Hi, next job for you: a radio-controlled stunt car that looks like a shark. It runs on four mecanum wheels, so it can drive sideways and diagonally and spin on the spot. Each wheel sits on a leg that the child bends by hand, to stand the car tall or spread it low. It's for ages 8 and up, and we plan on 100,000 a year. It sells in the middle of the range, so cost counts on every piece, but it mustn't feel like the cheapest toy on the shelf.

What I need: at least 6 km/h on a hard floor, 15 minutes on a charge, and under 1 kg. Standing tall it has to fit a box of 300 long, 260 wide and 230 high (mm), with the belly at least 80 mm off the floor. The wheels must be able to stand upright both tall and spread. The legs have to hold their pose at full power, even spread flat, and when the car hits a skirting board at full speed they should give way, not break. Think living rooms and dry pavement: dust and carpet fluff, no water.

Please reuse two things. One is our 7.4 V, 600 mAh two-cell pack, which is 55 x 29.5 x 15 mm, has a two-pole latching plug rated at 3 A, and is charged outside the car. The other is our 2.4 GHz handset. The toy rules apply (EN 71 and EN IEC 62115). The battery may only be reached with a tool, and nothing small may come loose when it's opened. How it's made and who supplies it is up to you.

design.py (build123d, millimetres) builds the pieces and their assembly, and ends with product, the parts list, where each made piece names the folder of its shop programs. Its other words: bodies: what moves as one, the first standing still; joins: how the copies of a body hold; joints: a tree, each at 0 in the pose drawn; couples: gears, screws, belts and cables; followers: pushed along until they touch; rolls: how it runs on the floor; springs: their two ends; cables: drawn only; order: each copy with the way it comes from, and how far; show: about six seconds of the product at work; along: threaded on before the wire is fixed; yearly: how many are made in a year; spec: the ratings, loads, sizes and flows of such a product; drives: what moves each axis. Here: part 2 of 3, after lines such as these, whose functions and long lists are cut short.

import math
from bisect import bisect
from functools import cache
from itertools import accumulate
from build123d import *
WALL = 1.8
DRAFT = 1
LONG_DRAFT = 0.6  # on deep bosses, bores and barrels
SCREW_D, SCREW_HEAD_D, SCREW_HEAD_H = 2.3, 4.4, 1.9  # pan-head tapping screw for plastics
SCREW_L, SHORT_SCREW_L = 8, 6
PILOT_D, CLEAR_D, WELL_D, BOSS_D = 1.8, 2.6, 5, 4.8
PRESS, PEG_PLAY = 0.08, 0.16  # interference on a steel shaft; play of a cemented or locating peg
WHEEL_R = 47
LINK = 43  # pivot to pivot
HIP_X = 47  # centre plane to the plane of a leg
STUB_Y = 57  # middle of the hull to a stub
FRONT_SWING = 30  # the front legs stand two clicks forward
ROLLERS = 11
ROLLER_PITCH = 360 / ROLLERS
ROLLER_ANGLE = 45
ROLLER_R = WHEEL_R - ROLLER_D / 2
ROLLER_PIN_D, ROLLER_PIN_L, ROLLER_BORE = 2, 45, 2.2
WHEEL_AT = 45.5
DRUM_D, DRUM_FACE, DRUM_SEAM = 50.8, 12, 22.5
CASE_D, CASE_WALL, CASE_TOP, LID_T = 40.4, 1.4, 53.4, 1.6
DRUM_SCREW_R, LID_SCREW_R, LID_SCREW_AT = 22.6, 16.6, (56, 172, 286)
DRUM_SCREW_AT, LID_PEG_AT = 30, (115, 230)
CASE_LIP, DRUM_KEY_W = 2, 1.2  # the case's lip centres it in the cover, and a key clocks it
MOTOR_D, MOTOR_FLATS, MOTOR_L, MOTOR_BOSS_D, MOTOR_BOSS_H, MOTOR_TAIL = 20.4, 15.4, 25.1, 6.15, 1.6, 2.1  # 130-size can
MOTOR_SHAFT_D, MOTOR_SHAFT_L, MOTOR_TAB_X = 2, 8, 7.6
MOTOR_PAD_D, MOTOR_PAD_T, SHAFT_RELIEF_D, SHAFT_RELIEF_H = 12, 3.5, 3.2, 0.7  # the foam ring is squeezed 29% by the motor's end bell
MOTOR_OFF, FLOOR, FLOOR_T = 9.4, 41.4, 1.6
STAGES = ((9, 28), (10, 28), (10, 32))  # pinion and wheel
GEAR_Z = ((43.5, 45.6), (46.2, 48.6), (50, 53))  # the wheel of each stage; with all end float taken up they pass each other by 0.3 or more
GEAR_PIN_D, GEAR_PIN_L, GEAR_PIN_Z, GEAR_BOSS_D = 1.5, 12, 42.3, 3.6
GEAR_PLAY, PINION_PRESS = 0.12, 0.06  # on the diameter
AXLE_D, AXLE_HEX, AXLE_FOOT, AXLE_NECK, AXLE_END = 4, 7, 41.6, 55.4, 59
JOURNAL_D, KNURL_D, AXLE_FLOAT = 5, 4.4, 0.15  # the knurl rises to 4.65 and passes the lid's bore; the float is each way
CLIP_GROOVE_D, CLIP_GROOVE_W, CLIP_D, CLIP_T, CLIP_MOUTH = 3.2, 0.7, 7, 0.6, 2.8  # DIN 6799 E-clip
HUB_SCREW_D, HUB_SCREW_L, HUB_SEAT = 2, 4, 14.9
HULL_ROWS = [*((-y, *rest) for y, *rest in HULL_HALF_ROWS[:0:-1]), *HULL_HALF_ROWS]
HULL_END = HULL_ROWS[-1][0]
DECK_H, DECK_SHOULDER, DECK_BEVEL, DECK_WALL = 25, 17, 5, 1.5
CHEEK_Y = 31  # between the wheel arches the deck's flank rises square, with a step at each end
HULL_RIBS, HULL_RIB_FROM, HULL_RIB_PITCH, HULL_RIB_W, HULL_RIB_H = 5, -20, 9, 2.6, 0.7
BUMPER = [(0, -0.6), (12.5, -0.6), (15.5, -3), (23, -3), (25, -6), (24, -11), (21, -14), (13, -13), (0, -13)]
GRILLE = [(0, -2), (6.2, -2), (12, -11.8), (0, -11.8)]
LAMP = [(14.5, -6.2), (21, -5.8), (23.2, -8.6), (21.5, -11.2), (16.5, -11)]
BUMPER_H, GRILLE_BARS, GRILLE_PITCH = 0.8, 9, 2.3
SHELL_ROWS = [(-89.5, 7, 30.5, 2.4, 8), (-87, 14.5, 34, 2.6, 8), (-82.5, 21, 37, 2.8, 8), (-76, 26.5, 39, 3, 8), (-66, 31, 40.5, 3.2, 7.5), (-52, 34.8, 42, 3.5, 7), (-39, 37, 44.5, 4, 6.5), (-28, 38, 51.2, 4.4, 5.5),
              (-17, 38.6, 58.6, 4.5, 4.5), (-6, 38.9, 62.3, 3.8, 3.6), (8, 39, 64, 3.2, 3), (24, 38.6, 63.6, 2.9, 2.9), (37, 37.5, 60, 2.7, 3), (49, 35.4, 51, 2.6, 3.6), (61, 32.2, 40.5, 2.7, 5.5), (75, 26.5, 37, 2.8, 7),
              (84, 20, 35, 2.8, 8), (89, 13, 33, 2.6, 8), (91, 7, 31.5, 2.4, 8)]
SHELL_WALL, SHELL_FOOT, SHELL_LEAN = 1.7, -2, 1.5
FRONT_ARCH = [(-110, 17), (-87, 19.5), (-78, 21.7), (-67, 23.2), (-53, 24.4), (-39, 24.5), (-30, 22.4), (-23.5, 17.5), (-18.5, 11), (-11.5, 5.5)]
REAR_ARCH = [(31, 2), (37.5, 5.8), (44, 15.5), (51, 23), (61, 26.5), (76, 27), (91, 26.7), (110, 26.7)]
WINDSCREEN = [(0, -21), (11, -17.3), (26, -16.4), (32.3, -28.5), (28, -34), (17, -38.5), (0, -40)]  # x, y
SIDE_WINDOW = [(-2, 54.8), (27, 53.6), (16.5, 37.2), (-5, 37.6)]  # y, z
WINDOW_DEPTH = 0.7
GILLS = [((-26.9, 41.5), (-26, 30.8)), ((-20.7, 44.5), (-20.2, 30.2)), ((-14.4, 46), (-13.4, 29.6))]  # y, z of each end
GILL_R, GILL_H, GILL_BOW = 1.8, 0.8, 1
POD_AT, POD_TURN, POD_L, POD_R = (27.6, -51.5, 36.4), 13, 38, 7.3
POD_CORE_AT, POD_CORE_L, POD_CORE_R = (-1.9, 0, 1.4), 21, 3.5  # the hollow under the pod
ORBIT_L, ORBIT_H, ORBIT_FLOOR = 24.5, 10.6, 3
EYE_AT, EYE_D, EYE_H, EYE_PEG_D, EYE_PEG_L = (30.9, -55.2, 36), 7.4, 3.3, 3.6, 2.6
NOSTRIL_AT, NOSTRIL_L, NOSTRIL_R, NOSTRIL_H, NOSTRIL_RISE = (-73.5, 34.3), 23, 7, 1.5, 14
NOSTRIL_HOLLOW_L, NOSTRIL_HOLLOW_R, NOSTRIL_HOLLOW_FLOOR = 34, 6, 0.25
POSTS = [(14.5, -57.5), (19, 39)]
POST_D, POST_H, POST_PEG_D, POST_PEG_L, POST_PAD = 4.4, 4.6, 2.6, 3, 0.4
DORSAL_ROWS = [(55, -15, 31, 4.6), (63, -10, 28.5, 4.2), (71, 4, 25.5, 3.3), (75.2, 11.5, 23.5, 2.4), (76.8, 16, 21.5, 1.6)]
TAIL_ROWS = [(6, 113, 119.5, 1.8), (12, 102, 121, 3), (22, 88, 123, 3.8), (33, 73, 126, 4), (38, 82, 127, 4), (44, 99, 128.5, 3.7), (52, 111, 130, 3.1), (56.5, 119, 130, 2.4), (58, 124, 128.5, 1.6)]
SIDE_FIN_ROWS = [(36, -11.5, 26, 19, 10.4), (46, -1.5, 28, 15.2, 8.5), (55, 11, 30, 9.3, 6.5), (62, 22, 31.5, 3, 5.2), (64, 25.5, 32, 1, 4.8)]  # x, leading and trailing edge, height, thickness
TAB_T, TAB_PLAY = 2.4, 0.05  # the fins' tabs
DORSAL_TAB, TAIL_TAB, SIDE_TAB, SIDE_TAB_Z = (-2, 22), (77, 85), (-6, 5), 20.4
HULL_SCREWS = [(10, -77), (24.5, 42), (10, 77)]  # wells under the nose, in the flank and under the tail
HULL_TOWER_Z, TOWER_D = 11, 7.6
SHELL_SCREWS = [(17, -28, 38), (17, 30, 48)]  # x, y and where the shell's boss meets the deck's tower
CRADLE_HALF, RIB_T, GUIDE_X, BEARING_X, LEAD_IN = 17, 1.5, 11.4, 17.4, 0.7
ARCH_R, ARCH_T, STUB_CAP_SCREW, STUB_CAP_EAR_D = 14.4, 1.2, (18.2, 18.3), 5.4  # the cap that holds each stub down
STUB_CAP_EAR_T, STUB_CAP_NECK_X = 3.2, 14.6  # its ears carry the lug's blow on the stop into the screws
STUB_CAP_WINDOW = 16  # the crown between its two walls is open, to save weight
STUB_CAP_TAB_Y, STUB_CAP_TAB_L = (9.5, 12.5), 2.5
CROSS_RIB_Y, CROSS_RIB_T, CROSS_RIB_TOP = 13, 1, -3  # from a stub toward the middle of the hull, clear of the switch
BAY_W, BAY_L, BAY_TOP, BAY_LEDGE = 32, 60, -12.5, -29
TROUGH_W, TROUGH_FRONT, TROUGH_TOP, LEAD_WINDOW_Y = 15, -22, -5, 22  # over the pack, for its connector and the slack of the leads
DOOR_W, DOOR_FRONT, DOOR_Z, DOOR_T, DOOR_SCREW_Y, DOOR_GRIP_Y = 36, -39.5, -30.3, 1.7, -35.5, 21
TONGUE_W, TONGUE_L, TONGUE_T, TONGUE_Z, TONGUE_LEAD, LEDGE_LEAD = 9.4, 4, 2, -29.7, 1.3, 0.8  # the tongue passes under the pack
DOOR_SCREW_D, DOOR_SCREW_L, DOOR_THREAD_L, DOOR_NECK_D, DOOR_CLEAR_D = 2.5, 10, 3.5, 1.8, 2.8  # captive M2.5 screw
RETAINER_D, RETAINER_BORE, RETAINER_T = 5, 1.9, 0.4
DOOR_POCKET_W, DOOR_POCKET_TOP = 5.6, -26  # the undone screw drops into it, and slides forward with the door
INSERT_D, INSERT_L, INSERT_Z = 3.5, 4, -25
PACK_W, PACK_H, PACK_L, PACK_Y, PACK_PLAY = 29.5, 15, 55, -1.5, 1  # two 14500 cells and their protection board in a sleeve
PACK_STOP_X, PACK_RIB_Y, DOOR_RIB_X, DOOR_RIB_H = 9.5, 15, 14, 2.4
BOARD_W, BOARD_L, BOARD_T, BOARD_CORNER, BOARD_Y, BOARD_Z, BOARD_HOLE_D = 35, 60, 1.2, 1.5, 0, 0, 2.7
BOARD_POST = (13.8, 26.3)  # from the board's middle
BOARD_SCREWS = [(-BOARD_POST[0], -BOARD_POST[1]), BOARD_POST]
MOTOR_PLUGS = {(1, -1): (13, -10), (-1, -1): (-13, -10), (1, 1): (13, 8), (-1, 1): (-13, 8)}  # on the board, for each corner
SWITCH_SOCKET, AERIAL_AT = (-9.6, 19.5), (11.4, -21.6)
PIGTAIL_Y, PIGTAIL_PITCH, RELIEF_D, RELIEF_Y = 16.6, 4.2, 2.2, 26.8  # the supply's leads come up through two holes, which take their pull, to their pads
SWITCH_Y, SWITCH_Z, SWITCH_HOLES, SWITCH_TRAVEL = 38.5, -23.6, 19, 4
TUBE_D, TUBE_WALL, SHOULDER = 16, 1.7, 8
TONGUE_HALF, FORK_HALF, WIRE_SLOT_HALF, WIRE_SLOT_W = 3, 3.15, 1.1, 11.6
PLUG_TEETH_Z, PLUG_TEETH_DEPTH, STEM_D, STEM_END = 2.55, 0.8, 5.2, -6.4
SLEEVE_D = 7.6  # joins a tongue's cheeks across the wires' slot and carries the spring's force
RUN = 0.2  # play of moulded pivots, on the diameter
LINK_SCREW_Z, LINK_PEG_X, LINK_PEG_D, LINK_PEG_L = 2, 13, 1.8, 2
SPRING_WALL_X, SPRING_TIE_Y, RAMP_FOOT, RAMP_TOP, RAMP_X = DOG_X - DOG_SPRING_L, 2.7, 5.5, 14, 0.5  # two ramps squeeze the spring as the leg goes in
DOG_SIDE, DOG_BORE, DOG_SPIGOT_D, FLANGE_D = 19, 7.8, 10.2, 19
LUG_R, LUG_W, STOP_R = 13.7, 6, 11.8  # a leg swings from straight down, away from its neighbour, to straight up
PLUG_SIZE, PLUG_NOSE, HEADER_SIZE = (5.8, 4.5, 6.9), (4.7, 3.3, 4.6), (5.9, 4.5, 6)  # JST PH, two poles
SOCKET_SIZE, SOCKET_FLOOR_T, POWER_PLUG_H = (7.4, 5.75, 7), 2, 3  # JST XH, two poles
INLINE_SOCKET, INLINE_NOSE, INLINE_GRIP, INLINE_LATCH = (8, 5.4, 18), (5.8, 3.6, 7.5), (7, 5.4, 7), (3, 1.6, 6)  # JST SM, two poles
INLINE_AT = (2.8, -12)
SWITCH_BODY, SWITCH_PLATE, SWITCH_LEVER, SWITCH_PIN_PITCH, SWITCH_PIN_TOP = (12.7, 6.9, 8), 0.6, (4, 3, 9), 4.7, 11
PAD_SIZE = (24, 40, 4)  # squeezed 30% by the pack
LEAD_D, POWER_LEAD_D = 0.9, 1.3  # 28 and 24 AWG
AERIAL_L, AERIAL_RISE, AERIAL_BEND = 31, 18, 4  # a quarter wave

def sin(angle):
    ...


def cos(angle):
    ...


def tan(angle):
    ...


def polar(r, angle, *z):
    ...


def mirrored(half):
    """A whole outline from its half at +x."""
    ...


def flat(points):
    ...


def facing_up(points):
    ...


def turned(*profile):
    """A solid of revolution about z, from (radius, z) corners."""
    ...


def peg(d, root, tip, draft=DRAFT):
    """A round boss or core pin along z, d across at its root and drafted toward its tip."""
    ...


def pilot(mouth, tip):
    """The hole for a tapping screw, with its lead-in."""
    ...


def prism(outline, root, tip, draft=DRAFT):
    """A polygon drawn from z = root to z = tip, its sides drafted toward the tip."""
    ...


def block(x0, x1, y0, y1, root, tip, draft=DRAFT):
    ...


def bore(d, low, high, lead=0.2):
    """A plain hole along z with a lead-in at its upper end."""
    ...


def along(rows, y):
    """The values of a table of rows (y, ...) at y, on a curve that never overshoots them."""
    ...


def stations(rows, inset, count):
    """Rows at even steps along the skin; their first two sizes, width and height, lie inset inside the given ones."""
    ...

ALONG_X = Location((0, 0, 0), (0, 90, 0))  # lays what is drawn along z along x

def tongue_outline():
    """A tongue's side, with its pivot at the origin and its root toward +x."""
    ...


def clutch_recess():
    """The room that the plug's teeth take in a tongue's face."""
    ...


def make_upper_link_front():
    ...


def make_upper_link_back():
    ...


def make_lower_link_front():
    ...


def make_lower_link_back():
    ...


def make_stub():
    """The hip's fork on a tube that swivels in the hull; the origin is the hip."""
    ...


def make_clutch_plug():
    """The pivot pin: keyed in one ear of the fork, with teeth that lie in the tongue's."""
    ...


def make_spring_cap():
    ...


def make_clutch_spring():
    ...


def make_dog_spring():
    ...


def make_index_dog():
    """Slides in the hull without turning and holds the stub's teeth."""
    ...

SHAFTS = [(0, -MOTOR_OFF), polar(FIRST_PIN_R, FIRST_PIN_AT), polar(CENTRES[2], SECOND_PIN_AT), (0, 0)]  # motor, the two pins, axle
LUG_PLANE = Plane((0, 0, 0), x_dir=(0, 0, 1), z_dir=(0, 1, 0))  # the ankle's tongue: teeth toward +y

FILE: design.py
def make_drum_cover():
    r, inner = DRUM_D / 2, DRUM_FACE + WALL
    with BuildPart() as cover:
        add(turned((0, DRUM_FACE), (r - 0.2, DRUM_FACE), (r, DRUM_SEAM), (0, DRUM_SEAM)))
        fillet(cover.edges().filter_by(GeomType.CIRCLE).sort_by(Axis.Z)[0], 1.2)
        add(turned((0, SHOULDER), (TUBE_D / 2, SHOULDER), (TUBE_D / 2 + 0.06, DRUM_FACE - 0.8), (TUBE_D / 2 + 0.8, DRUM_FACE), (0, DRUM_FACE)))
        add(Solid.extrude(LUG_PLANE.offset(-TONGUE_HALF) * tongue_outline(), (0, 2 * TONGUE_HALF, 0)))
        add([peg(DRUM_D - 3.2, DRUM_SEAM, inner), peg(TUBE_D - 2 * TUBE_WALL, inner + 1, SHOULDER + TUBE_WALL)], mode=Mode.SUBTRACT)
        add([block(-WIRE_SLOT_W / 2, WIRE_SLOT_W / 2, -WIRE_SLOT_HALF - 0.05, WIRE_SLOT_HALF + 0.05, SHOULDER + 2, 0, LONG_DRAFT),
             block(-TUBE_D, TUBE_D, -WIRE_SLOT_HALF - 0.05, WIRE_SLOT_HALF + 0.05, -SHOULDER, 2.2, LONG_DRAFT)], mode=Mode.SUBTRACT)  # way for the wires
        add(LUG_PLANE * peg(SLEEVE_D, -WIRE_SLOT_HALF - 0.2, WIRE_SLOT_HALF + 0.2, 0))
        add([LUG_PLANE * clutch_recess(), LUG_PLANE * peg(STEM_D + RUN, -TUBE_D, TUBE_D, 0)], mode=Mode.SUBTRACT)
        with Locations(SHAFTS[0]):
            add(peg(SHAFT_RELIEF_D, inner, inner - SHAFT_RELIEF_H, 20), mode=Mode.SUBTRACT)  # nothing touches the motor's rear bearing
        add(block(-DRUM_KEY_W / 2 - 0.1, DRUM_KEY_W / 2 + 0.1, CASE_D / 2 - CASE_WALL - 0.4, r - 1, inner, DRUM_SEAM - 0.3, LONG_DRAFT))  # key
        with PolarLocations(DRUM_SCREW_R, 3, DRUM_SCREW_AT):
            add(peg(BOSS_D, inner, DRUM_SEAM, LONG_DRAFT))
            add(pilot(DRUM_SEAM, inner + 1), mode=Mode.SUBTRACT)
    return cover.part


def make_gear_case():
    """A flange on the cover, the motor's pocket under the floor and the gears' room above it.."""
    r, flange, deck = CASE_D / 2, DRUM_SEAM + WALL, FLOOR + FLOOR_T
    top, side, flat_y = r - (CASE_TOP - flange) * tan(LONG_DRAFT), MOTOR_D / 2 + 0.05, MOTOR_FLATS / 2 + 0.05 - MOTOR_OFF
    with BuildPart() as case:
        add(turned((0, FLOOR), (r - CASE_WALL - 0.2, FLOOR), (r - CASE_WALL + 0.05, DRUM_SEAM - CASE_LIP), (r - 0.3, DRUM_SEAM - CASE_LIP), (r, DRUM_SEAM), (DRUM_D / 2, DRUM_SEAM), (DRUM_D / 2 - 0.03, flange), (r, flange),
                   (top, CASE_TOP), (top - CASE_WALL, CASE_TOP), (top - CASE_WALL - 0.15, deck), (0, deck)))
        add(block(-DRUM_KEY_W / 2 - 0.45, DRUM_KEY_W / 2 + 0.45, r - CASE_WALL - 1, r + 1, DRUM_SEAM - CASE_LIP, DRUM_SEAM, 10), mode=Mode.SUBTRACT)  # notch for the cover's key
        for way in (1, -1):
            add(block(way * side, way * (side + RIB_T), -MOTOR_OFF - 3.5, -MOTOR_OFF + 3.5, FLOOR, FLOOR - 12, LONG_DRAFT))
            add(block(way * 3, way * 8, flat_y, flat_y + RIB_T, FLOOR, FLOOR - 12, LONG_DRAFT))
        add(peg(AXLE_D + 2, deck, GEAR_Z[0][1]))
        for at, (low, _) in zip(SHAFTS[1:3], GEAR_Z):
            with Locations(at):
                add(peg(GEAR_BOSS_D, deck, low - 0.1))
                add(peg(GEAR_PIN_D + 0.03, low, GEAR_PIN_Z, 0), mode=Mode.SUBTRACT)
        with Locations(*(polar(LID_SCREW_R, at) for at in LID_SCREW_AT)):
            add(peg(BOSS_D, deck, CASE_TOP, LONG_DRAFT))
            add(pilot(CASE_TOP, deck + 1), mode=Mode.SUBTRACT)
        with Locations(*(polar(LID_SCREW_R + 0.4, at) for at in LID_PEG_AT)):
            add(peg(4.2, deck, CASE_TOP, LONG_DRAFT))
            add(peg(LINK_PEG_D + PEG_PLAY, CASE_TOP, CASE_TOP - 5, 0.5), mode=Mode.SUBTRACT)
        add([bore(AXLE_D + GEAR_PLAY, FLOOR, GEAR_Z[0][1]), Pos(SHAFTS[0]) * peg(MOTOR_BOSS_D + 0.1, FLOOR, deck, 0)], mode=Mode.SUBTRACT)
        with PolarLocations(DRUM_SCREW_R, 3, DRUM_SCREW_AT):
            add(peg(CLEAR_D, DRUM_SEAM, flange, 0), mode=Mode.SUBTRACT)
    return case.part


def make_gear_lid():
    top = CASE_TOP + LID_T
    with BuildPart() as lid:
        add(peg(CASE_D - 0.6, CASE_TOP, top))
        add(peg(JOURNAL_D + 3.6, top, AXLE_NECK - AXLE_FLOAT))
        with Locations(SHAFTS[1]):
            add(peg(GEAR_BOSS_D, CASE_TOP, GEAR_Z[1][1] + 0.4))
        with Locations(*SHAFTS[1:3]):
            add(peg(4, top, top + 0.6))
            add(peg(GEAR_PIN_D + 0.03, GEAR_Z[1][1], GEAR_PIN_Z + GEAR_PIN_L + 0.1, 0), mode=Mode.SUBTRACT)
        with Locations(*(polar(LID_SCREW_R + 0.4, at) for at in LID_PEG_AT)):
            add(peg(LINK_PEG_D, CASE_TOP, CASE_TOP - LINK_PEG_L, 2))
        with Locations(*(polar(LID_SCREW_R, at) for at in LID_SCREW_AT)):
            add(peg(CLEAR_D, CASE_TOP, top, 0), mode=Mode.SUBTRACT)
        add(bore(JOURNAL_D + GEAR_PLAY, CASE_TOP, AXLE_NECK - AXLE_FLOAT), mode=Mode.SUBTRACT)
    return lid.part


# ---------------------------------------------------------------- the body's outer shapes


def hull_section(y, half, depth, belly, knuckle, over=0.0):
    """The chined section under the seam. The ends lean in for draft."""
    corners = mirrored([(half + over * tan(DRAFT), over), (half - knuckle * tan(DRAFT), -knuckle), (belly, -depth)])
    return Wire.make_polygon([(x, y * (1 + z * tan(DRAFT) / HULL_END), z) for x, z in corners])


def deck_section(y, half, height, shoulder, over=0.0):
    corners = mirrored([(half + over * tan(DRAFT), -over), (half - shoulder * tan(DRAFT), shoulder), (half - DECK_BEVEL, height)])
    return Wire.make_polygon([(x, y * (1 - z * tan(DRAFT) / HULL_END), z) for x, z in corners])


@cache
def hull_body(inset=0.0):
    """The hull's outside, or with an inset the room in it, which runs past the seam."""
    rows = [(y, half, depth, along(HULL_ROWS, y)[1] - belly, knuckle) for y, half, depth, belly, knuckle in stations(HULL_ROWS, inset, 41)]
    return Solid.make_loft([hull_section(y, half, depth, half - bevel + inset * 0.45, min(knuckle - inset * 0.35, depth - 1), over=max(inset, 0) / 2) for y, half, depth, bevel, knuckle in rows])


@cache
def deck_body(inset=0.0):
    return Solid.make_loft([deck_section(y, half, DECK_H - inset, DECK_SHOULDER - inset * 0.6, over=max(inset, 0) / 2) for y, half, *_ in stations(HULL_ROWS, inset, 41)])


def shell_point(row, z):
    """The point of a shell section at height z, on the +x side."""
    y, half, top, crown, flank = row
    rise = min((z - SHELL_FOOT) / (top - SHELL_FOOT), 1)
    x = (half - (z - 20) * tan(SHELL_LEAN)) * (1 - rise**flank) ** (1 / crown)
    return Vector(x, y * (1 - (z - 20) * tan(SHELL_LEAN) / SHELL_ROWS[-1][0]), z)


def shell_section(row, foot):
    fine = [shell_point(row, SHELL_FOOT + (row[2] - SHELL_FOOT) * (1 - (1 - k / 300) ** 3)) for k in range(301)]
    run = [0, *accumulate((b - a).length for a, b in zip(fine, fine[1:]))]
    side = [fine[0] - Vector(0, 0, foot)]
    for k in range(1, 10):
        s = run[-1] * k / 10
        i = bisect(run, s) - 1
        side.append(fine[i] + (fine[i + 1] - fine[i]) * ((s - run[i]) / (run[i + 1] - run[i])))
    side[0] = side[0] + Vector(foot * tan(SHELL_LEAN), row[0] * foot * tan(SHELL_LEAN) / SHELL_ROWS[-1][0], 0)
    points = [*side, Vector(0, fine[-1].Y, fine[-1].Z), *(Vector(-p.X, p.Y, p.Z) for p in reversed(side))]
    return Wire([Edge.make_spline(points, parameters=list(range(len(points)))), Edge.make_line(points[-1], points[0])])


@cache
def shell_body(inset=0.0):
    """The shell's outside before its rim is cut, or the room inset inside it."""
    return Solid.make_loft([shell_section(row, inset * 0.2) for row in stations(SHELL_ROWS, inset, 40)])


def on_shell(y, z):
    """The plane that touches the shell's +x flank at y, z: its z points out and its y up."""
    at = shell_point(along(SHELL_ROWS, y), z)
    ahead, above = shell_point(along(SHELL_ROWS, y + 0.2), z) - at, shell_point(along(SHELL_ROWS, y), z + 0.2) - at
    return Plane(at, x_dir=ahead, z_dir=ahead.cross(above))


def roof(x, y):
    """The height of the shell's outside over x, y."""
    _, half, top, crown, flank = along(SHELL_ROWS, y)
    return SHELL_FOOT + (top - SHELL_FOOT) * (1 - (abs(x) / (half - (top - 20) * tan(SHELL_LEAN))) ** crown) ** (1 / flank)


def under_rim(lift=0.0):
    """All that lies under the shell's rim, with its wheel arches."""
    front, rear = ([(-60, y, z + lift) for y, z in arch] for arch in (FRONT_ARCH, REAR_ARCH))
    low = [rear[-1], (-60, rear[-1][1], -30), (-60, front[0][1], -30), front[0]]
    outline = Wire([Edge.make_spline(front), Edge.make_line(front[-1], rear[0]), Edge.make_spline(rear), *(Edge.make_line(a, b) for a, b in zip(low, low[1:]))])
    return Solid.extrude(Face(outline), (120, 0, 0))


def almond(length, r):
    """A spindle along y."""
    arc = Edge.make_three_point_arc((0, -length / 2, 0), (-r, 0, 0), (0, length / 2, 0))
    return Solid.revolve(Face(Wire([arc, Edge.make_line((0, length / 2, 0), (0, -length / 2, 0))])), 360, Axis.Y)


def both_sides(*shapes):
    return [twin for shape in shapes for twin in (shape, shape.mirror(Plane.YZ))]


POD = Location(POD_AT, (0, 0, -POD_TURN))


def pod_core(grow=0.0):
    """The hollow under an eye pod."""
    sections = [Wire([Edge.make_ellipse(POD_CORE_L / 2 * share + grow, POD_CORE_R * share + grow, Plane((0, 0, z), x_dir=(0, 1, 0)))]) for z, share in ((-12, 1.06), (0, 1), (POD_CORE_R * 0.6, 0.8), (POD_CORE_R + grow, 0.4))]
    return POD * Pos(POD_CORE_AT) * Solid.make_loft(sections, ruled=True)


def eye_socket():
    """The oval hollow between the eye's lids."""
    lids = Edge.make_ellipse(ORBIT_L / 2, ORBIT_H / 2, Plane.YZ.offset(ORBIT_FLOOR))
    return Solid.extrude(Face(Wire([lids])), (8 * cos(POD_TURN), 8 * sin(POD_TURN), 0))


def swelling(at, way, length, r, height, seam=1):
    """A spindle that lies along way and stands height out of the plane at."""
    return Plane(at.origin - at.z_dir * (r - height), x_dir=at.z_dir * seam, z_dir=at.z_dir.cross(way)) * almond(length, r)


def gill(top, foot):
    """A bowed ridge that runs out into the flank at both ends."""
    sections = []
    for k in range(7):
        t = k / 5 - 0.1
        swell = 4 * t * (1 - t)
        at = on_shell(top[0] + (foot[0] - top[0]) * t + GILL_BOW * swell, top[1] + (foot[1] - top[1]) * t)
        sections.append(Wire.make_circle(GILL_R, Plane(at.origin - at.z_dir * (GILL_R - GILL_H * swell), x_dir=at.z_dir * -1, z_dir=at.y_dir)))
    return Solid.make_loft(sections)


@cache
def shell_skin():
    """The shell as one solid, with its windows, gills, eye pods and nostrils. The teeth are paint."""
    glass = shell_body(WINDOW_DEPTH)
    screen = Solid.extrude(flat([(x, y, 30) for x, y in mirrored(WINDSCREEN)]), (0, 0, 40)).cut(glass)
    window = Solid.extrude(flat([(18, y, z) for y, z in SIDE_WINDOW]), (25, 0, 0)).cut(glass)
    gills = [gill(*ends) for ends in GILLS]
    snout = on_shell(*NOSTRIL_AT)
    way = snout.x_dir + snout.y_dir * tan(NOSTRIL_RISE)
    nostril, hollow = swelling(snout, way, NOSTRIL_L, NOSTRIL_R, NOSTRIL_H), swelling(snout, way, NOSTRIL_HOLLOW_L, NOSTRIL_HOLLOW_R, 2 * NOSTRIL_HOLLOW_R + NOSTRIL_HOLLOW_FLOOR, seam=-1)
    with BuildPart() as skin:
        add(shell_body())
        add([screen, *both_sides(window)], mode=Mode.SUBTRACT, clean=False)
        add(both_sides(POD * almond(POD_L, POD_R), nostril, *gills), clean=False)
        add(both_sides((POD * eye_socket()).cut(shell_body(0.3)), hollow), mode=Mode.SUBTRACT, clean=False)
    return skin.part


def blade(plane, front, back, thick):
    """A fin's lens section along the plane's x."""
    mid, edge = front + (back - front) * 0.42, 0.55
    sides = [Edge.make_spline([(front, s * edge), (mid, s * thick / 2), (back, s * edge)], parameters=[0, 0.42, 1]) for s in (1, -1)]
    return plane * Wire([sides[0], Edge.make_line((back, edge), (back, -edge)), sides[1], Edge.make_line((front, -edge), (front, edge))])


def upright_fin(rows):
    return Solid.make_loft([blade(Plane((0, 0, z), x_dir=(0, 1, 0)), *rest) for z, *rest in stations(rows, 0, 14)])


# ---------------------------------------------------------------- hull, deck and shell


def dog_guide(up):
    """The square notch in which half a dog slides, with its lead-in: below the seam (up = -1) or above it."""
    fit, far = (DOG_SIDE + RUN) / 2, GUIDE_X + RIB_T + 1
    return [block(GUIDE_X - 2, far, -fit - 0.1, fit + 0.1, 0, up * fit, LONG_DRAFT), block(GUIDE_X - 2, far + 1, -fit - LEAD_IN, fit + LEAD_IN, 0, up * 2 * LEAD_IN, 30)]


def flange_lead_in(up):
    """The bevel on the bearing's rib that guides the stub's flange behind it."""
    return block(BEARING_X - 2, BEARING_X + LEAD_IN / 2, -FLANGE_D / 2 - 1.5, FLANGE_D / 2 + 1.5, 0, up * 2 * LEAD_IN, 25)


def cradle(end):
    """The ribs that carry one stub and its dog on the +x side, from the floor to the seam. The front ones (end = -1) have the stops for the lug."""
    rib = lambda x0, x1, y0, y1, tip=0: block(x0 - 0.35, x1 + 0.35, y0 - 0.35, y1 + 0.35, -30, tip, math.degrees(math.atan(0.35 / (30 + tip))))
    near, far, top = (STOP_R, ARCH_R, -LUG_W / 2) if end < 0 else (ARCH_R, ARCH_R + ARCH_T, 0)
    wall = SPRING_WALL_X - 0.05
    with BuildPart() as ribs:
        add(rib(GUIDE_X, GUIDE_X + RIB_T, -ARCH_R - ARCH_T, ARCH_R + ARCH_T))
        add(dog_guide(-1), mode=Mode.SUBTRACT)
        add(rib(BEARING_X, BEARING_X + WALL, -CRADLE_HALF, CRADLE_HALF))
        add(flange_lead_in(-1), mode=Mode.SUBTRACT)
        add(rib(wall - RIB_T, wall, -7.5, 7.5, RAMP_FOOT + 0.5))
        add(rib(-1, GUIDE_X + 0.2, *sorted((-end * CROSS_RIB_Y, -end * (CROSS_RIB_Y + CROSS_RIB_T))), CROSS_RIB_TOP))  # joins the left cradle to the right one, which the springs push apart
        for way in (1, -1):
            add(rib(GUIDE_X + 0.2, BEARING_X + RIB_T - 0.2, *sorted((way * near, way * far)), top))
            add(Pos(STUB_CAP_SCREW[0], way * STUB_CAP_SCREW[1]) * peg(BOSS_D + 0.3, -30, 0, LONG_DRAFT))
            add(block(-1, wall - 0.05, *sorted((way * (SPRING_TIE_Y - 0.3), way * (SPRING_TIE_Y + RIB_T + 0.3))), -30, RAMP_TOP, LONG_DRAFT))  # tie to the other side's wall: the two springs' forces cancel
        add(Solid.extrude(flat([(x, -9, z) for x, z in ((wall + 0.1, RAMP_FOOT), (RAMP_X, RAMP_TOP), (wall + 0.1, RAMP_TOP))]), (0, 18, 0)), mode=Mode.SUBTRACT)
        add(block(0, wall + 2, -2.3, 2.3, RAMP_FOOT + 1, -2.5), mode=Mode.SUBTRACT)  # way for the wires
    return Pos(0, end * STUB_Y) * ribs.part


def stub_cap(stops):
    """The upper half of a stub's inner bearing and of its dog's guide, screwed to the hull."""
    x, y = STUB_CAP_SCREW
    outside, r = BEARING_X + WALL, ARCH_R + ARCH_T
    arch = lambda radius, x0, x1: (ALONG_X * peg(2 * radius, x0 - 1, x1 + 1, 0)) & block(x0, x1, -2 * r, 2 * r, 0, r + 1, LONG_DRAFT)
    with BuildPart() as room:
        add(arch(ARCH_R, GUIDE_X + RIB_T, BEARING_X))
        add(block(GUIDE_X + RIB_T, BEARING_X, -STUB_CAP_WINDOW / 2, STUB_CAP_WINDOW / 2, 0, r + 1, LONG_DRAFT))
        for way in (1, -1) * stops:
            add(block(GUIDE_X, outside, *sorted((way * STOP_R, way * r)), r, LUG_W / 2), mode=Mode.SUBTRACT)
    with BuildPart() as cap:
        add(arch(r, GUIDE_X, outside))
        for way in (1, -1):
            add(Pos(x, way * y) * peg(STUB_CAP_EAR_D, 0, STUB_CAP_EAR_T))
            add(block(STUB_CAP_NECK_X, outside - 0.1, *sorted((way * (r - 0.8), way * y)), 0, STUB_CAP_EAR_T))
            near, far = sorted(way * v for v in STUB_CAP_TAB_Y)
            add(block(outside - 0.4, outside + RIB_T, near, far, 0, 2 * STUB_CAP_TAB_L))
            add(block(outside + 0.06, outside + RIB_T, near, far, 0, -STUB_CAP_TAB_L, 6))
            add(Pos(x, way * y) * peg(CLEAR_D, 0, STUB_CAP_EAR_T, 0), mode=Mode.SUBTRACT)
        add([room.part, *dog_guide(1), flange_lead_in(1), ALONG_X * peg(TUBE_D + RUN, BEARING_X - 1, HIP_X, 0)], mode=Mode.SUBTRACT)
    return cap.part


def make_front_stub_cap():
    return stub_cap(stops=False)


def make_rear_stub_cap():
    """The rear lugs turn under the seam, so their stops are in the cap."""
    return stub_cap(stops=True)


def stub_bores():
    return both_sides(*(Pos(0, way * STUB_Y) * ALONG_X * peg(TUBE_D + RUN, BEARING_X - 1, HIP_X, 0) for way in (1, -1)))


def side_ribs(up):
    """The low ribs that run down the flanks: of the hull (up = -1) or the deck (up = 1)."""
    def section(y, out):
        _, half, depth, belly, knuckle = along(HULL_ROWS, y)
        lower = [(half + out - knuckle * tan(DRAFT), -knuckle - out * 0.3), (belly + 1 + out * 1.2, 1.6 - depth), (belly - 1, 1.6 - depth)]
        upper = [(half + out - DECK_SHOULDER * tan(DRAFT), DECK_SHOULDER - 3), (half - 1.2, DECK_SHOULDER - 1)]
        return Wire.make_polygon([(x, y, z) for x, z in [(half - 3, 0), (half + out, 0), *(upper if up > 0 else lower)]])
    places = [HULL_RIB_FROM + k * HULL_RIB_PITCH for k in range(HULL_RIBS)]
    return both_sides(*(Solid.make_loft([section(y - HULL_RIB_W / 2, -0.3), section(y, HULL_RIB_H), section(y + HULL_RIB_W / 2, -0.3)], ruled=True) for y in places))


def bumper():
    """The raised panel on the nose, with the grille and two lamps sunk in it."""
    with BuildPart() as panel:
        with BuildSketch(Plane.XZ.offset(HULL_END - 14)):
            add(facing_up(mirrored(BUMPER)))
            with BuildSketch(mode=Mode.SUBTRACT):
                add(facing_up(mirrored(GRILLE)))
                with GridLocations(GRILLE_PITCH, 0, GRILLE_BARS, 1):
                    Rectangle(1, 40, mode=Mode.SUBTRACT)
            add([facing_up(LAMP), facing_up([(-x, z) for x, z in LAMP])], mode=Mode.SUBTRACT)
        extrude(amount=20, dir=(0, -1, 0))
        add(hull_body(-BUMPER_H), mode=Mode.INTERSECT, clean=False)
    return panel.part


def tower(root, top):
    """A hollow tower with a socket for the boss that its screw goes into: the tower, and what is cut from it."""
    lean = (top - root) * tan(LONG_DRAFT)
    return (peg(TOWER_D + 2 * lean, root, top + 1, LONG_DRAFT),
            turned((0, root - 3), (WELL_D / 2 + lean + 0.03, root - 3), (WELL_D / 2, top - WALL), (CLEAR_D / 2, top - WALL), (CLEAR_D / 2, top), (BOSS_D / 2 + 0.02, top), (BOSS_D / 2 + 0.3, top + 1), (0, top + 1)))


def left_and_right(spots):
    return [(way * x, *rest) for x, *rest in spots for way in (1, -1)]


def bevel(half_width, *corners):
    """A wedge across the centre plane, from its (y, z) corners."""
    return Solid.extrude(flat([(-half_width, y, z) for y, z in corners]), (2 * half_width, 0, 0))


STUB_CAP_SCREWS = [(side * STUB_CAP_SCREW[0], end * STUB_Y + way * STUB_CAP_SCREW[1]) for end in (-1, 1) for side in (1, -1) for way in (1, -1)]


def board_spot(x, y, z=0):
    return (x, BOARD_Y + y, BOARD_Z + z)

@cache
def make_hull():
    belly, w, l = -HULL_ROWS[len(HULL_ROWS) // 2][2], BAY_W / 2, BAY_L / 2
    t, p, window, ledge = TROUGH_W / 2, DOOR_POCKET_W / 2, TONGUE_W / 2 + 0.6, TONGUE_Z - RUN / 2
    post, well = tower(belly, HULL_TOWER_Z)
    with BuildPart() as inside:
        add(both_sides(cradle(-1), cradle(1)))
        add([Pos(x, y) * post for x, y in left_and_right(HULL_SCREWS)])
        x, y = HULL_SCREWS[1]
        add(both_sides(block(STUB_CAP_SCREW[0] + 0.3, x - 1.5, y - 4.2, y + 3, belly, -STUB_CAP_TAB_L - 0.5)))  # joins the flank's tower to the rib beside it
        add(block(-w - WALL - 0.2, w + WALL + 0.2, -l - WALL - 0.2, l + WALL + 0.2, belly, BAY_TOP + WALL))
        add(block(-w - 8, w + 8, DOOR_FRONT - 3, l + TONGUE_L + 1.5, belly, BAY_LEDGE))
        add(block(-t - WALL, t + WALL, TROUGH_FRONT - WALL, l + WALL - 0.2, BAY_TOP, TROUGH_TOP + RIB_T))
        add(block(-p - WALL, p + WALL, DOOR_SCREW_Y - p - TONGUE_L - 0.7 - WALL, -l - 1, belly, DOOR_POCKET_TOP + RIB_T))
        add(Pos(0, DOOR_SCREW_Y) * peg(2 * INSERT_D + 0.4, DOOR_POCKET_TOP, INSERT_Z + INSERT_L))
        add([Pos(way * SWITCH_HOLES / 2, SWITCH_Y) * peg(BOSS_D, belly, SWITCH_Z) for way in (1, -1)])
        add([Pos(board_spot(a * BOARD_POST[0], b * BOARD_POST[1])) * peg(BOSS_D, BAY_TOP + 1 - BOARD_Z, 0) for a in (1, -1) for b in (1, -1)])
        add(fence(hull_body(WALL / 2), RAMP_TOP + 1), mode=Mode.INTERSECT, clean=False)
    with BuildPart() as hull:
        add(hull_body())
        add([*side_ribs(-1), bumper()], clean=False)
        add(hull_body(WALL), mode=Mode.SUBTRACT, clean=False)
        add(inside.part, clean=False)
        add(stub_bores(), mode=Mode.SUBTRACT, clean=False)
        add([Pos(x, y) * well for x, y in left_and_right(HULL_SCREWS)], mode=Mode.SUBTRACT, clean=False)
        add(block(-w - 0.3, w + 0.3, -l - 0.3, l + 0.3, belly - 1, BAY_TOP), mode=Mode.SUBTRACT, clean=False)  # battery bay
        add(block(-t, t, TROUGH_FRONT, l - 0.3, BAY_TOP, TROUGH_TOP), mode=Mode.SUBTRACT, clean=False)
        add(both_sides(block(PACK_STOP_X, PACK_STOP_X + RIB_T, PACK_Y + PACK_L / 2 + PACK_PLAY, l + 0.9, BAY_TOP + 0.5, BAY_TOP - 9)), clean=False)  # stops behind the pack
        add(both_sides(*(block((PACK_W + PACK_PLAY) / 2 - 0.2, w + 0.9, y - RIB_T / 2, y + RIB_T / 2, BAY_TOP + 0.5, BAY_TOP - 10) for y in (-PACK_RIB_Y, PACK_RIB_Y))), clean=False)  # and ribs beside it
        add(block(-DOOR_W / 2 - RUN, DOOR_W / 2 + RUN, DOOR_FRONT - 9, l + 0.2, belly - 1, DOOR_Z), mode=Mode.SUBTRACT, clean=False)  # the door's channel
        add(block(-window - 0.15, window + 0.15, LEAD_WINDOW_Y, l + TONGUE_L + 0.9, TROUGH_TOP + 2, ledge), mode=Mode.SUBTRACT, clean=False)  # window for the door's tongue and the supply's leads
        add(bevel(window - 0.4, (l - 0.8, ledge - LEDGE_LEAD - 1), (l + 0.2 + LEDGE_LEAD, ledge), (l - 0.8, ledge)), mode=Mode.SUBTRACT, clean=False)  # lead-in on the ledge
        add(block(-p - 0.1, p + 0.1, DOOR_SCREW_Y - p - TONGUE_L - 0.7, DOOR_SCREW_Y + p + 0.1, belly - 1, DOOR_POCKET_TOP), mode=Mode.SUBTRACT, clean=False)
        add([Pos(0, DOOR_SCREW_Y) * hole for hole in (bore(INSERT_D, INSERT_Z, INSERT_Z + INSERT_L), peg(DOOR_CLEAR_D, DOOR_POCKET_TOP, INSERT_Z, 0))], mode=Mode.SUBTRACT, clean=False)
        add(block(-SWITCH_TRAVEL - 0.5, SWITCH_TRAVEL + 0.5, SWITCH_Y - 2, SWITCH_Y + 2, belly - 1, SWITCH_Z), mode=Mode.SUBTRACT, clean=False)
        add([*(Pos(x, y) * pilot(0, -SCREW_L - 2) for x, y in STUB_CAP_SCREWS), *(Pos(way * SWITCH_HOLES / 2, SWITCH_Y) * pilot(SWITCH_Z, SWITCH_Z - SHORT_SCREW_L) for way in (1, -1)),
             *(Pos(board_spot(*at)) * pilot(0, 0.6 - SHORT_SCREW_L) for at in BOARD_SCREWS)], mode=Mode.SUBTRACT, clean=False)
    return hull.part


def fence(room, top):
    """A room of the hull, carried on above the seam."""
    return room.fuse(block(-30, 30, -HULL_END + 3, HULL_END - 3, 0.2, top, 0))


def cheeks(inset=0.0):
    """The deck's square-shouldered middle, or with an inset the room in it."""
    ends = CHEEK_Y - inset
    edge = [(along(HULL_ROWS, y)[1] - 0.45 - inset, y) for y in (ends * k / 3 for k in range(-3, 4))]
    return prism(mirrored(edge), DECK_SHOULDER - 2 - inset, DECK_H - 0.1 - inset)


def bearing_pad(y):
    """Thickens the deck's wall over a stub."""
    x = along(HULL_ROWS, y)[1] - DECK_WALL - 1.2
    return block(x, HIP_X, y - TUBE_D / 4, y + TUBE_D / 4, DECK_H, TUBE_D / 4, LONG_DRAFT)


@cache
def make_deck():
    with BuildPart() as inside:
        add([Pos(x, y) * peg(BOSS_D + 0.1, DECK_H, HULL_TOWER_Z, LONG_DRAFT) for x, y in left_and_right(HULL_SCREWS)])
        add(both_sides(*(bearing_pad(end * STUB_Y) for end in (1, -1))))
        add(deck_body(DECK_WALL / 2), mode=Mode.INTERSECT, clean=False)
    with BuildPart() as deck:
        add(deck_body())
        add([*side_ribs(1), cheeks()], clean=False)
        add([deck_body(DECK_WALL), cheeks(DECK_WALL)], mode=Mode.SUBTRACT, clean=False)
        add(inside.part.solids(), clean=False)
        add(stub_bores(), mode=Mode.SUBTRACT, clean=False)
        add([Pos(x, y) * pilot(HULL_TOWER_Z, HULL_TOWER_Z + SCREW_L) for x, y in left_and_right(HULL_SCREWS)], mode=Mode.SUBTRACT, clean=False)
        for x, y, top in left_and_right(SHELL_SCREWS):
            post, well = tower(DECK_H - 0.5, top)
            add(Pos(x, y) * post, clean=False)
            add(Pos(x, y) * well, mode=Mode.SUBTRACT, clean=False)
    return deck.part


def make_battery_door():
    w, l, low, tip = DOOR_W / 2, BAY_L / 2, DOOR_Z - DOOR_T, BAY_L / 2 + TONGUE_L
    with BuildPart() as door:
        add(prism(mirrored([(6, DOOR_FRONT), (w, DOOR_FRONT + 6), (w, l)]), DOOR_Z, low))
        add(block(-TONGUE_W / 2, TONGUE_W / 2, l - 2, l, DOOR_Z, TONGUE_Z, 0))
        add(block(-TONGUE_W / 2, TONGUE_W / 2, l - 2, l + TONGUE_L, TONGUE_Z, TONGUE_Z + TONGUE_T))
        add(bevel(TONGUE_W, (tip - TONGUE_LEAD, TONGUE_Z), (tip, TONGUE_Z), (tip, TONGUE_Z + TONGUE_LEAD)), mode=Mode.SUBTRACT)  # lead-in
        add(both_sides(block(DOOR_RIB_X, DOOR_RIB_X + 1.2, TONGUE_L + 1 - l, l - 1, DOOR_Z, DOOR_Z + DOOR_RIB_H)))
        with Locations((0, DOOR_SCREW_Y)):
            add(peg(DOOR_CLEAR_D, DOOR_Z, low, 0), mode=Mode.SUBTRACT)
            add(peg(RETAINER_D + PEG_PLAY, DOOR_Z, DOOR_Z - RETAINER_T), mode=Mode.SUBTRACT)  # the screw's retainer is cemented in this seat, whose floor takes a pull on the screw
        with Locations((0, DOOR_GRIP_Y)):
            with GridLocations(0, 2.5, 1, 4):
                add(block(-7, 7, -0.6, 0.6, low, low - 0.5, 20))  # thumb grip, next to the tongue
    return door.part


def post_foot(x, y):
    return roof(x, y) + POST_PAD


def top_tab(span, play=0.0):
    """The tab of an upright fin, or with play its slot in the shell's top."""
    low, _, high = sorted(roof(0, y) for y in (*span, sum(span) / 2))
    return block(-TAB_T / 2 - play, TAB_T / 2 + play, span[0] - play, span[1] + play, low - SHELL_WALL - 1.6 - 20 * play, high + 0.2 + 20 * play, 0)


def side_tab(play=0.0):
    return block(along(SHELL_ROWS, 0)[1] - SHELL_WALL - 1.6 - 20 * play, along(SHELL_ROWS, 0)[1] + 1.2, SIDE_TAB[0] - play, SIDE_TAB[1] + play, SIDE_TAB_Z - TAB_T / 2 - play, SIDE_TAB_Z + TAB_T / 2 + play, 0)


EYE_PLACE = Location(EYE_AT) * ALONG_X


@cache
def make_shell():
    with BuildPart() as bosses:
        add([Pos(x, y) * peg(BOSS_D + 0.3, foot + 16, foot, LONG_DRAFT) for x, y, foot in left_and_right(SHELL_SCREWS)])
        add(shell_body(SHELL_WALL - 0.4), mode=Mode.INTERSECT, clean=False)
    with BuildPart() as shell:
        add(shell_skin())
        add(both_sides(EYE_PLACE * peg(EYE_D + 0.1, -2.4, 0.2)), clean=False)
        add(shell_body(SHELL_WALL), mode=Mode.SUBTRACT, clean=False)
        add([under_rim(), *both_sides(pod_core())], mode=Mode.SUBTRACT, clean=False)
        add([*bosses.part.solids(), *(Pos(x, y, post_foot(x, y)) * turned((0, 0), (POST_D / 2 + 0.3, 0), (POST_D / 2 + 0.45, -1.7), (POST_D / 2 + 0.3, -POST_PEG_L - 0.8), (0, -POST_PEG_L - 0.8)) for x, y in left_and_right(POSTS))], clean=False)
        add([Pos(x, y) * pilot(foot, foot + SCREW_L - 0.8) for x, y, foot in left_and_right(SHELL_SCREWS)], mode=Mode.SUBTRACT, clean=False)
        add([Pos(x, y, post_foot(x, y)) * turned((0, 4), (POST_D / 2 + 0.7, 4), (POST_D / 2 + 0.6, 0), (POST_PEG_D / 2, 0), (POST_PEG_D / 2, -6), (0, -6)) for x, y in left_and_right(POSTS)], mode=Mode.SUBTRACT, clean=False)
        add([top_tab(DORSAL_TAB, TAB_PLAY), top_tab(TAIL_TAB, TAB_PLAY), *both_sides(side_tab(TAB_PLAY), EYE_PLACE * turned((0, 3), (EYE_D / 2 + 0.2, 3), (EYE_D / 2 + 0.15, 0), (EYE_PEG_D / 2, 0), (EYE_PEG_D / 2, -3.7), (0, -3.7)))], mode=Mode.SUBTRACT, clean=False)
    return shell.part


def standing_fin(rows, tab):
    with BuildPart() as fin:
        add(upright_fin(rows))
        add(shell_body(), mode=Mode.SUBTRACT, clean=False)
        add(top_tab(tab), clean=False)
    return fin.part


def make_dorsal_fin():
    return standing_fin(DORSAL_ROWS, DORSAL_TAB)


def make_tail_fin():
    return standing_fin(TAIL_ROWS, TAIL_TAB)


def side_fin_section(x, front, back, z, thick):
    corners = [(front + 0.4, thick / 2), (front + (back - front) * 0.4, thick / 2), (back - 0.1, 1.6 - thick / 2), (back, -thick / 2), (front, -thick / 2)]
    return Wire.make_polygon([(x, y, z + up) for y, up in corners])


def pocket_section(x, front, back, z, thick):
    chord = back - front
    corners = [(front + 3, thick / 2 - 2.4), (front + chord * 0.38, thick / 2 - 2.4), (front + chord * 0.82, -thick / 2 - 0.6), (front + 2.7, -thick / 2 - 0.6)]
    return Wire.make_polygon([(x + up * (50 - x) / 200, y, z + up) for y, up in corners])


def side_fin_pocket():
    return Solid.make_loft([pocket_section(*along(SIDE_FIN_ROWS, x)) for x in range(42, 59, 4)])


@cache
def make_left_fin():
    with BuildPart() as fin:
        add(Solid.make_loft([side_fin_section(*row) for row in stations(SIDE_FIN_ROWS, 0, 8)]))
        add(side_fin_pocket(), mode=Mode.SUBTRACT, clean=False)
        add(shell_body(), mode=Mode.SUBTRACT, clean=False)
        add(block(0, on_shell(SIDE_TAB[1], SIDE_TAB_Z).origin.X + 0.15, SIDE_TAB[0] - 0.6, SIDE_TAB[1] + 0.6, SIDE_TAB_Z + 6, SIDE_TAB_Z, 0.5), mode=Mode.SUBTRACT, clean=False)  # relief over the tab
        add(side_tab(), clean=False)
    return fin.part


def make_right_fin():
    with BuildPart() as fin:
        add(make_left_fin().mirror(Plane.YZ), clean=False)
    return fin.part


def stud(d, height, peg_d, peg_l):
    """Half the section, to be revolved, of a domed head on a peg that is cemented in."""
    r, p = d / 2, (peg_d - PEG_PLAY) / 2
    dome = min(r, height - 0.4)
    with BuildSketch(Plane.XZ) as profile:
        with BuildLine():
            side = Polyline((0.3, height), (0, height), (0, -peg_l), (p - 0.3, -peg_l), (p, 0.3 - peg_l), (p, 0), (r, 0), (r - 0.05, height - dome))
            ThreePointArc(side @ 1, (r * cos(45), height - dome + dome * sin(45)), side @ 0)
        make_face()
    return profile.sketch


def make_eye():
    with BuildPart() as eye:
        revolve(stud(EYE_D, EYE_H, EYE_PEG_D, EYE_PEG_L), Axis.Z)
    return eye.part


def make_post():
    with BuildPart() as post:
        revolve(stud(POST_D, POST_H, POST_PEG_D, POST_PEG_L), Axis.Z)
        add(Location((0, 0, POST_H / 2 - 0.4), (90, 0, 0)) * peg(1.2, -POST_D, POST_D, 0), mode=Mode.SUBTRACT)
    return post.part


# ---------------------------------------------------------------- board and bought parts

STANDING = (Align.CENTER, Align.CENTER, Align.MIN)
HANGING = (Align.CENTER, Align.CENTER, Align.MAX)


def make_board():
    with BuildPart() as board:
        with BuildSketch():
            RectangleRounded(BOARD_W, BOARD_L, BOARD_CORNER)
            with Locations(*BOARD_SCREWS):
                Circle(BOARD_HOLE_D / 2, mode=Mode.SUBTRACT)
            with Locations((-PIGTAIL_PITCH / 2, RELIEF_Y), (PIGTAIL_PITCH / 2, RELIEF_Y)):
                Circle(RELIEF_D / 2, mode=Mode.SUBTRACT)
        extrude(amount=BOARD_T)
    return board.part


def make_aerial():
    with BuildPart() as aerial:
        with BuildLine(Plane.YZ):
            FilletPolyline((0, 0), (0, AERIAL_RISE), (AERIAL_L - AERIAL_RISE + AERIAL_BEND * (2 - math.pi / 2), AERIAL_RISE), radius=AERIAL_BEND)
        with BuildSketch():
            Circle(POWER_LEAD_D / 2)
        sweep()
    return aerial.part


def make_motor():
    with BuildPart() as motor:
        with BuildSketch():
            Circle(MOTOR_D / 2)
            Rectangle(MOTOR_D, MOTOR_FLATS, mode=Mode.INTERSECT)
        extrude(amount=-MOTOR_L)
        fillet(motor.faces().sort_by(Axis.Z)[-1].edges(), 0.9)
        Cylinder(MOTOR_BOSS_D / 2, MOTOR_BOSS_H, align=STANDING)
        Cylinder(MOTOR_SHAFT_D / 2 + 0.02, 2 * MOTOR_L - 2, mode=Mode.SUBTRACT)
        with Locations((0, 0, -MOTOR_L)):
            Cylinder(MOTOR_BOSS_D / 2, MOTOR_TAIL, align=HANGING)
            with Locations((MOTOR_TAB_X, 0), (-MOTOR_TAB_X, 0)):
                Box(0.4, 2, MOTOR_TAIL - 0.1, align=HANGING)  # terminals
    return motor.part


def make_motor_shaft():
    with BuildPart() as shaft:
        add(turned((0, 1.1 - MOTOR_L), (MOTOR_SHAFT_D / 2, 1.1 - MOTOR_L), (MOTOR_SHAFT_D / 2, MOTOR_SHAFT_L - 0.2), (MOTOR_SHAFT_D / 2 - 0.2, MOTOR_SHAFT_L), (0, MOTOR_SHAFT_L)))
    return shaft.part


def make_pack():
    with BuildPart() as pack:
        with BuildSketch(Plane.XZ):
            SlotOverall(PACK_W, PACK_H)
        extrude(amount=PACK_L / 2, both=True)
    return pack.part


def brick(size):
    with BuildPart() as part:
        Box(*size, align=STANDING)
    return part.part


def make_pack_pad():
    return brick(PAD_SIZE)


def washer(d, hole, thick):
    with BuildPart() as ring:
        with BuildSketch():
            Circle(d / 2)
            Circle(hole / 2, mode=Mode.SUBTRACT)
        extrude(amount=thick)
    return ring.part


def make_motor_pad():
    return washer(MOTOR_PAD_D, MOTOR_BOSS_D + 0.35, MOTOR_PAD_T)


def make_door_retainer():
    return washer(RETAINER_D, RETAINER_BORE, RETAINER_T)


def make_door_insert():
    with BuildPart() as insert:
        Cylinder(INSERT_D / 2, INSERT_L, align=HANGING)
        Cylinder(DOOR_SCREW_D / 2, INSERT_L, align=HANGING, mode=Mode.SUBTRACT)
    return insert.part


def make_axle_clip():
    with BuildPart() as clip:
        with BuildSketch():
            Circle(CLIP_D / 2)
            Circle(CLIP_GROOVE_D / 2, mode=Mode.SUBTRACT)
            Rectangle(CLIP_D, CLIP_MOUTH, align=(Align.MIN, Align.CENTER), mode=Mode.SUBTRACT)
        extrude(amount=CLIP_T)
    return clip.part


def make_lead_socket():
    with BuildPart() as header:
        Box(*HEADER_SIZE, align=STANDING)
        with Locations((0, 0, HEADER_SIZE[2])):
            Box(*PLUG_NOSE, align=HANGING, mode=Mode.SUBTRACT)
    return header.part


def make_lead_plug():
    """The origin is where it meets the header's rim."""
    with BuildPart() as plug:
        Box(*PLUG_SIZE[:2], PLUG_SIZE[2] - PLUG_NOSE[2], align=STANDING)
        Box(*PLUG_NOSE, align=HANGING)
    return plug.part


def make_battery_socket():
    with BuildPart() as socket:
        Box(*INLINE_SOCKET, align=STANDING)
        with Locations((0, 0, INLINE_SOCKET[2])):
            Box(*INLINE_NOSE, align=HANGING, mode=Mode.SUBTRACT)
    return socket.part


def make_battery_plug():
    """The origin is where it meets the socket's mouth."""
    with BuildPart() as plug:
        Box(*INLINE_GRIP, align=STANDING)
        Box(*INLINE_NOSE, align=HANGING)
        with Locations((0, -(INLINE_GRIP[1] + INLINE_LATCH[1]) / 2)):
            Box(*INLINE_LATCH, align=STANDING)  # the latch's thumb lever
    return plug.part


def make_power_socket():
    with BuildPart() as socket:
        Box(*SOCKET_SIZE, align=STANDING)
        with Locations((0, 0, SOCKET_FLOOR_T)):
            Box(SOCKET_SIZE[0] - 1.6, SOCKET_SIZE[1] - 1.6, SOCKET_SIZE[2], align=STANDING, mode=Mode.SUBTRACT)
    return socket.part


def make_power_plug():
    return brick((SOCKET_SIZE[0] - 1.6, SOCKET_SIZE[1] - 1.6, SOCKET_SIZE[2] - SOCKET_FLOOR_T + POWER_PLUG_H))


def make_switch_body():
    with BuildPart() as body:
        Box(*SWITCH_BODY, align=STANDING)
        with BuildSketch():
            SlotCenterToCenter(SWITCH_HOLES, 5)
            with GridLocations(SWITCH_HOLES, 0, 2, 1):
                Circle(CLEAR_D / 2, mode=Mode.SUBTRACT)
        extrude(amount=SWITCH_PLATE)
        with GridLocations(SWITCH_PIN_PITCH, 0, 3, 1):
            Box(1.2, 0.4, SWITCH_PIN_TOP, align=STANDING)
        Box(SWITCH_LEVER[0] + SWITCH_TRAVEL, SWITCH_LEVER[1] + 0.2, 4, mode=Mode.SUBTRACT)
    return body.part


def make_switch_lever():
    with BuildPart() as lever:
        with Locations((0, 0, 1.95)):
            Box(*SWITCH_LEVER[:2], SWITCH_LEVER[2] + 1.95, align=HANGING)
    return lever.part


def pan_screw(d, length, head_d, head_h, point):
    with BuildPart() as screw:
        add(turned((0, -length), (point[0] / 2, -length), (d / 2, point[1] - length), (d / 2, 0), (head_d / 2, 0), (head_d / 2, head_h * 0.55), (head_d / 3, head_h), (0, head_h)))
        with Locations((0, 0, head_h)):
            for turn in (0, 90):
                Box(d, d / 4, head_h, rotation=(0, 0, turn), mode=Mode.SUBTRACT)
    return screw.part


def make_screw():
    return pan_screw(SCREW_D, SCREW_L, SCREW_HEAD_D, SCREW_HEAD_H, (0.5, 1.8))


def make_short_screw():
    return pan_screw(SCREW_D, SHORT_SCREW_L, SCREW_HEAD_D, SCREW_HEAD_H, (0.5, 1.8))


def make_door_screw():
    """Threaded at its tip only; the neck slides in the retainer."""
    neck = DOOR_THREAD_L - DOOR_SCREW_L
    with BuildPart() as screw:
        add(pan_screw(DOOR_SCREW_D, DOOR_SCREW_L, 5, 2.1, (1.9, 0.3)))
        add(turned((DOOR_NECK_D / 2, 0), (DOOR_SCREW_D, 0), (DOOR_SCREW_D, neck), (DOOR_NECK_D / 2, neck)), mode=Mode.SUBTRACT)
    return screw.part


def make_hub_screw():
    return pan_screw(HUB_SCREW_D, HUB_SCREW_L, 4, 1.6, (1.5, 0.25))


def dowel(d, length):
    r, edge = d / 2, d / 10
    with BuildPart() as pin:
        add(turned((0, 0), (r - edge, 0), (r, edge), (r, length - edge), (r - edge, length), (0, length)))
    return pin.part


def make_roller_pin():
    return dowel(ROLLER_PIN_D, ROLLER_PIN_L)


def make_gear_pin():
    return dowel(GEAR_PIN_D, GEAR_PIN_L)


# ---------------------------------------------------------------- where everything stands

# The swung front legs dip the nose
PITCH = math.degrees(math.atan(LINK * (1 - cos(FRONT_SWING)) / (STUB_Y + LINK * sin(FRONT_SWING))))
WHEELBASE = 2 * STUB_Y * cos(PITCH) + 2 * LINK * (sin(FRONT_SWING - PITCH) + sin(PITCH))
BODY = Location((0, WHEELBASE / 2 - 2 * LINK * sin(PITCH) - STUB_Y * cos(PITCH), WHEEL_R + 2 * LINK * cos(PITCH) - STUB_Y * sin(PITCH)), (PITCH, 0, 0))
OVER = Rot(180, 0, 0)


def spot(place, x=0, y=0, z=0):
    return (place * Pos(x, y, z)).position


def way(place, x=0, y=0, z=0):
    return spot(place, x, y, z) - place.position


def meshed(angle, teeth, at, mate_teeth, mate_at):
    """The angle of the gear that meshes with one at this angle."""
    line = math.degrees(math.atan2(mate_at[1] - at[1], mate_at[0] - at[0]))
    return line + 180 - (180 - teeth * (line - angle)) / mate_teeth


class Corner:
    """The frames of one leg, its drum and its wheel. The rear legs are the front ones turned round."""

    def __init__(self, name, side, end, wheel_turn):
        self.name, self.side, self.end, self.hand = name, side, end, -side * end
        self.swing = FRONT_SWING if end < 0 else 0
        self.out, self.down, self.ahead = way(BODY, side), way(BODY, 0, -sin(self.swing), -cos(self.swing)), way(BODY, 0, -cos(self.swing), sin(self.swing))
        self.hip, self.knee, self.ankle = (spot(BODY, side * HIP_X, end * STUB_Y) + self.down * LINK * k for k in range(3))
        face = self.ahead * -end
        self.dog = BODY * Plane((0, end * STUB_Y, 0), x_dir=(0, 1, 0), z_dir=(side, 0, 0)).location
        self.cap = BODY * Location((0, end * STUB_Y, 0), 90 - 90 * side)
        self.stub = Plane(self.hip, x_dir=self.out, z_dir=self.ahead).location
        self.upper, self.lower = (Plane(at, x_dir=self.down, z_dir=face).location for at in (self.hip, self.knee))
        self.pivots = {"hip": self.stub, "knee": self.lower, "ankle": self.lower * Pos(LINK, 0)}
        self.drum = Plane(self.ankle, x_dir=face.cross(self.out), z_dir=self.out).location
        turns = [wheel_turn]
        for k in (2, 1, 0):
            turns.insert(0, meshed(turns[0], STAGES[k][1], SHAFTS[k + 1], STAGES[k][0], SHAFTS[k]))
        self.shafts = [self.drum * Location(at, turn) for at, turn in zip(SHAFTS, turns)]
        self.wheel = self.shafts[3] * Pos(0, 0, WHEEL_AT)
        roller = Location((ROLLER_R, 0, 0), (self.hand * (ROLLER_ANGLE - 90), 0, 0))
        self.rollers = [self.wheel * Rot(0, 0, k * ROLLER_PITCH) * roller for k in range(ROLLERS)]


CORNERS = [Corner("front left", 1, -1, 83), Corner("front right", -1, -1, 116), Corner("rear left", 1, 1, 192), Corner("rear right", -1, 1, 14)]
RIGHT_HANDED, LEFT_HANDED = ([c for c in CORNERS if c.hand == hand] for hand in (1, -1))
PIVOTS = [pivot for c in CORNERS for pivot in c.pivots.values()]
ROLLER_PLACES = [place for c in CORNERS for place in c.rollers]
BOARD_PLACE, SWITCH_PLACE = BODY * Pos(board_spot(0, 0)), BODY * Pos(0, SWITCH_Y, SWITCH_Z)
SOCKET_PLACE, SWITCH_SOCKET_PLACE = BODY * Location((*INLINE_AT, BAY_TOP + INLINE_SOCKET[1] / 2), (-90, 0, 0)), BOARD_PLACE * Pos(*SWITCH_SOCKET, BOARD_T)
EYE_PLACES = [BODY * Location((side * EYE_AT[0], *EYE_AT[1:]), (0, side * 90, 0)) for side in (1, -1)]
PLUG_PLACES = [BOARD_PLACE * Location((*MOTOR_PLUGS[c.side, c.end], BOARD_T), 90) for c in CORNERS]

if __name__ == "__main__":
    screw, short_screw, spring, eye, post, lead_plug = make_screw(), make_short_screw(), make_clutch_spring(), make_eye(), make_post(), make_lead_plug()
    lead_socket, motor_pad, axle_clip, front_cap, rear_cap = make_lead_socket(), make_motor_pad(), make_axle_clip(), make_front_stub_cap(), make_rear_stub_cap()
    stub, dog, dog_spring, plug, spring_cap = make_stub(), make_index_dog(), make_dog_spring(), make_clutch_plug(), make_spring_cap()
    upper_front, upper_back, lower_front, lower_back = make_upper_link_front(), make_upper_link_back(), make_lower_link_front(), make_lower_link_back()
    cover, case, lid, motor, motor_shaft, gear_pin = make_drum_cover(), make_gear_case(), make_gear_lid(), make_motor(), make_motor_shaft(), make_gear_pin()
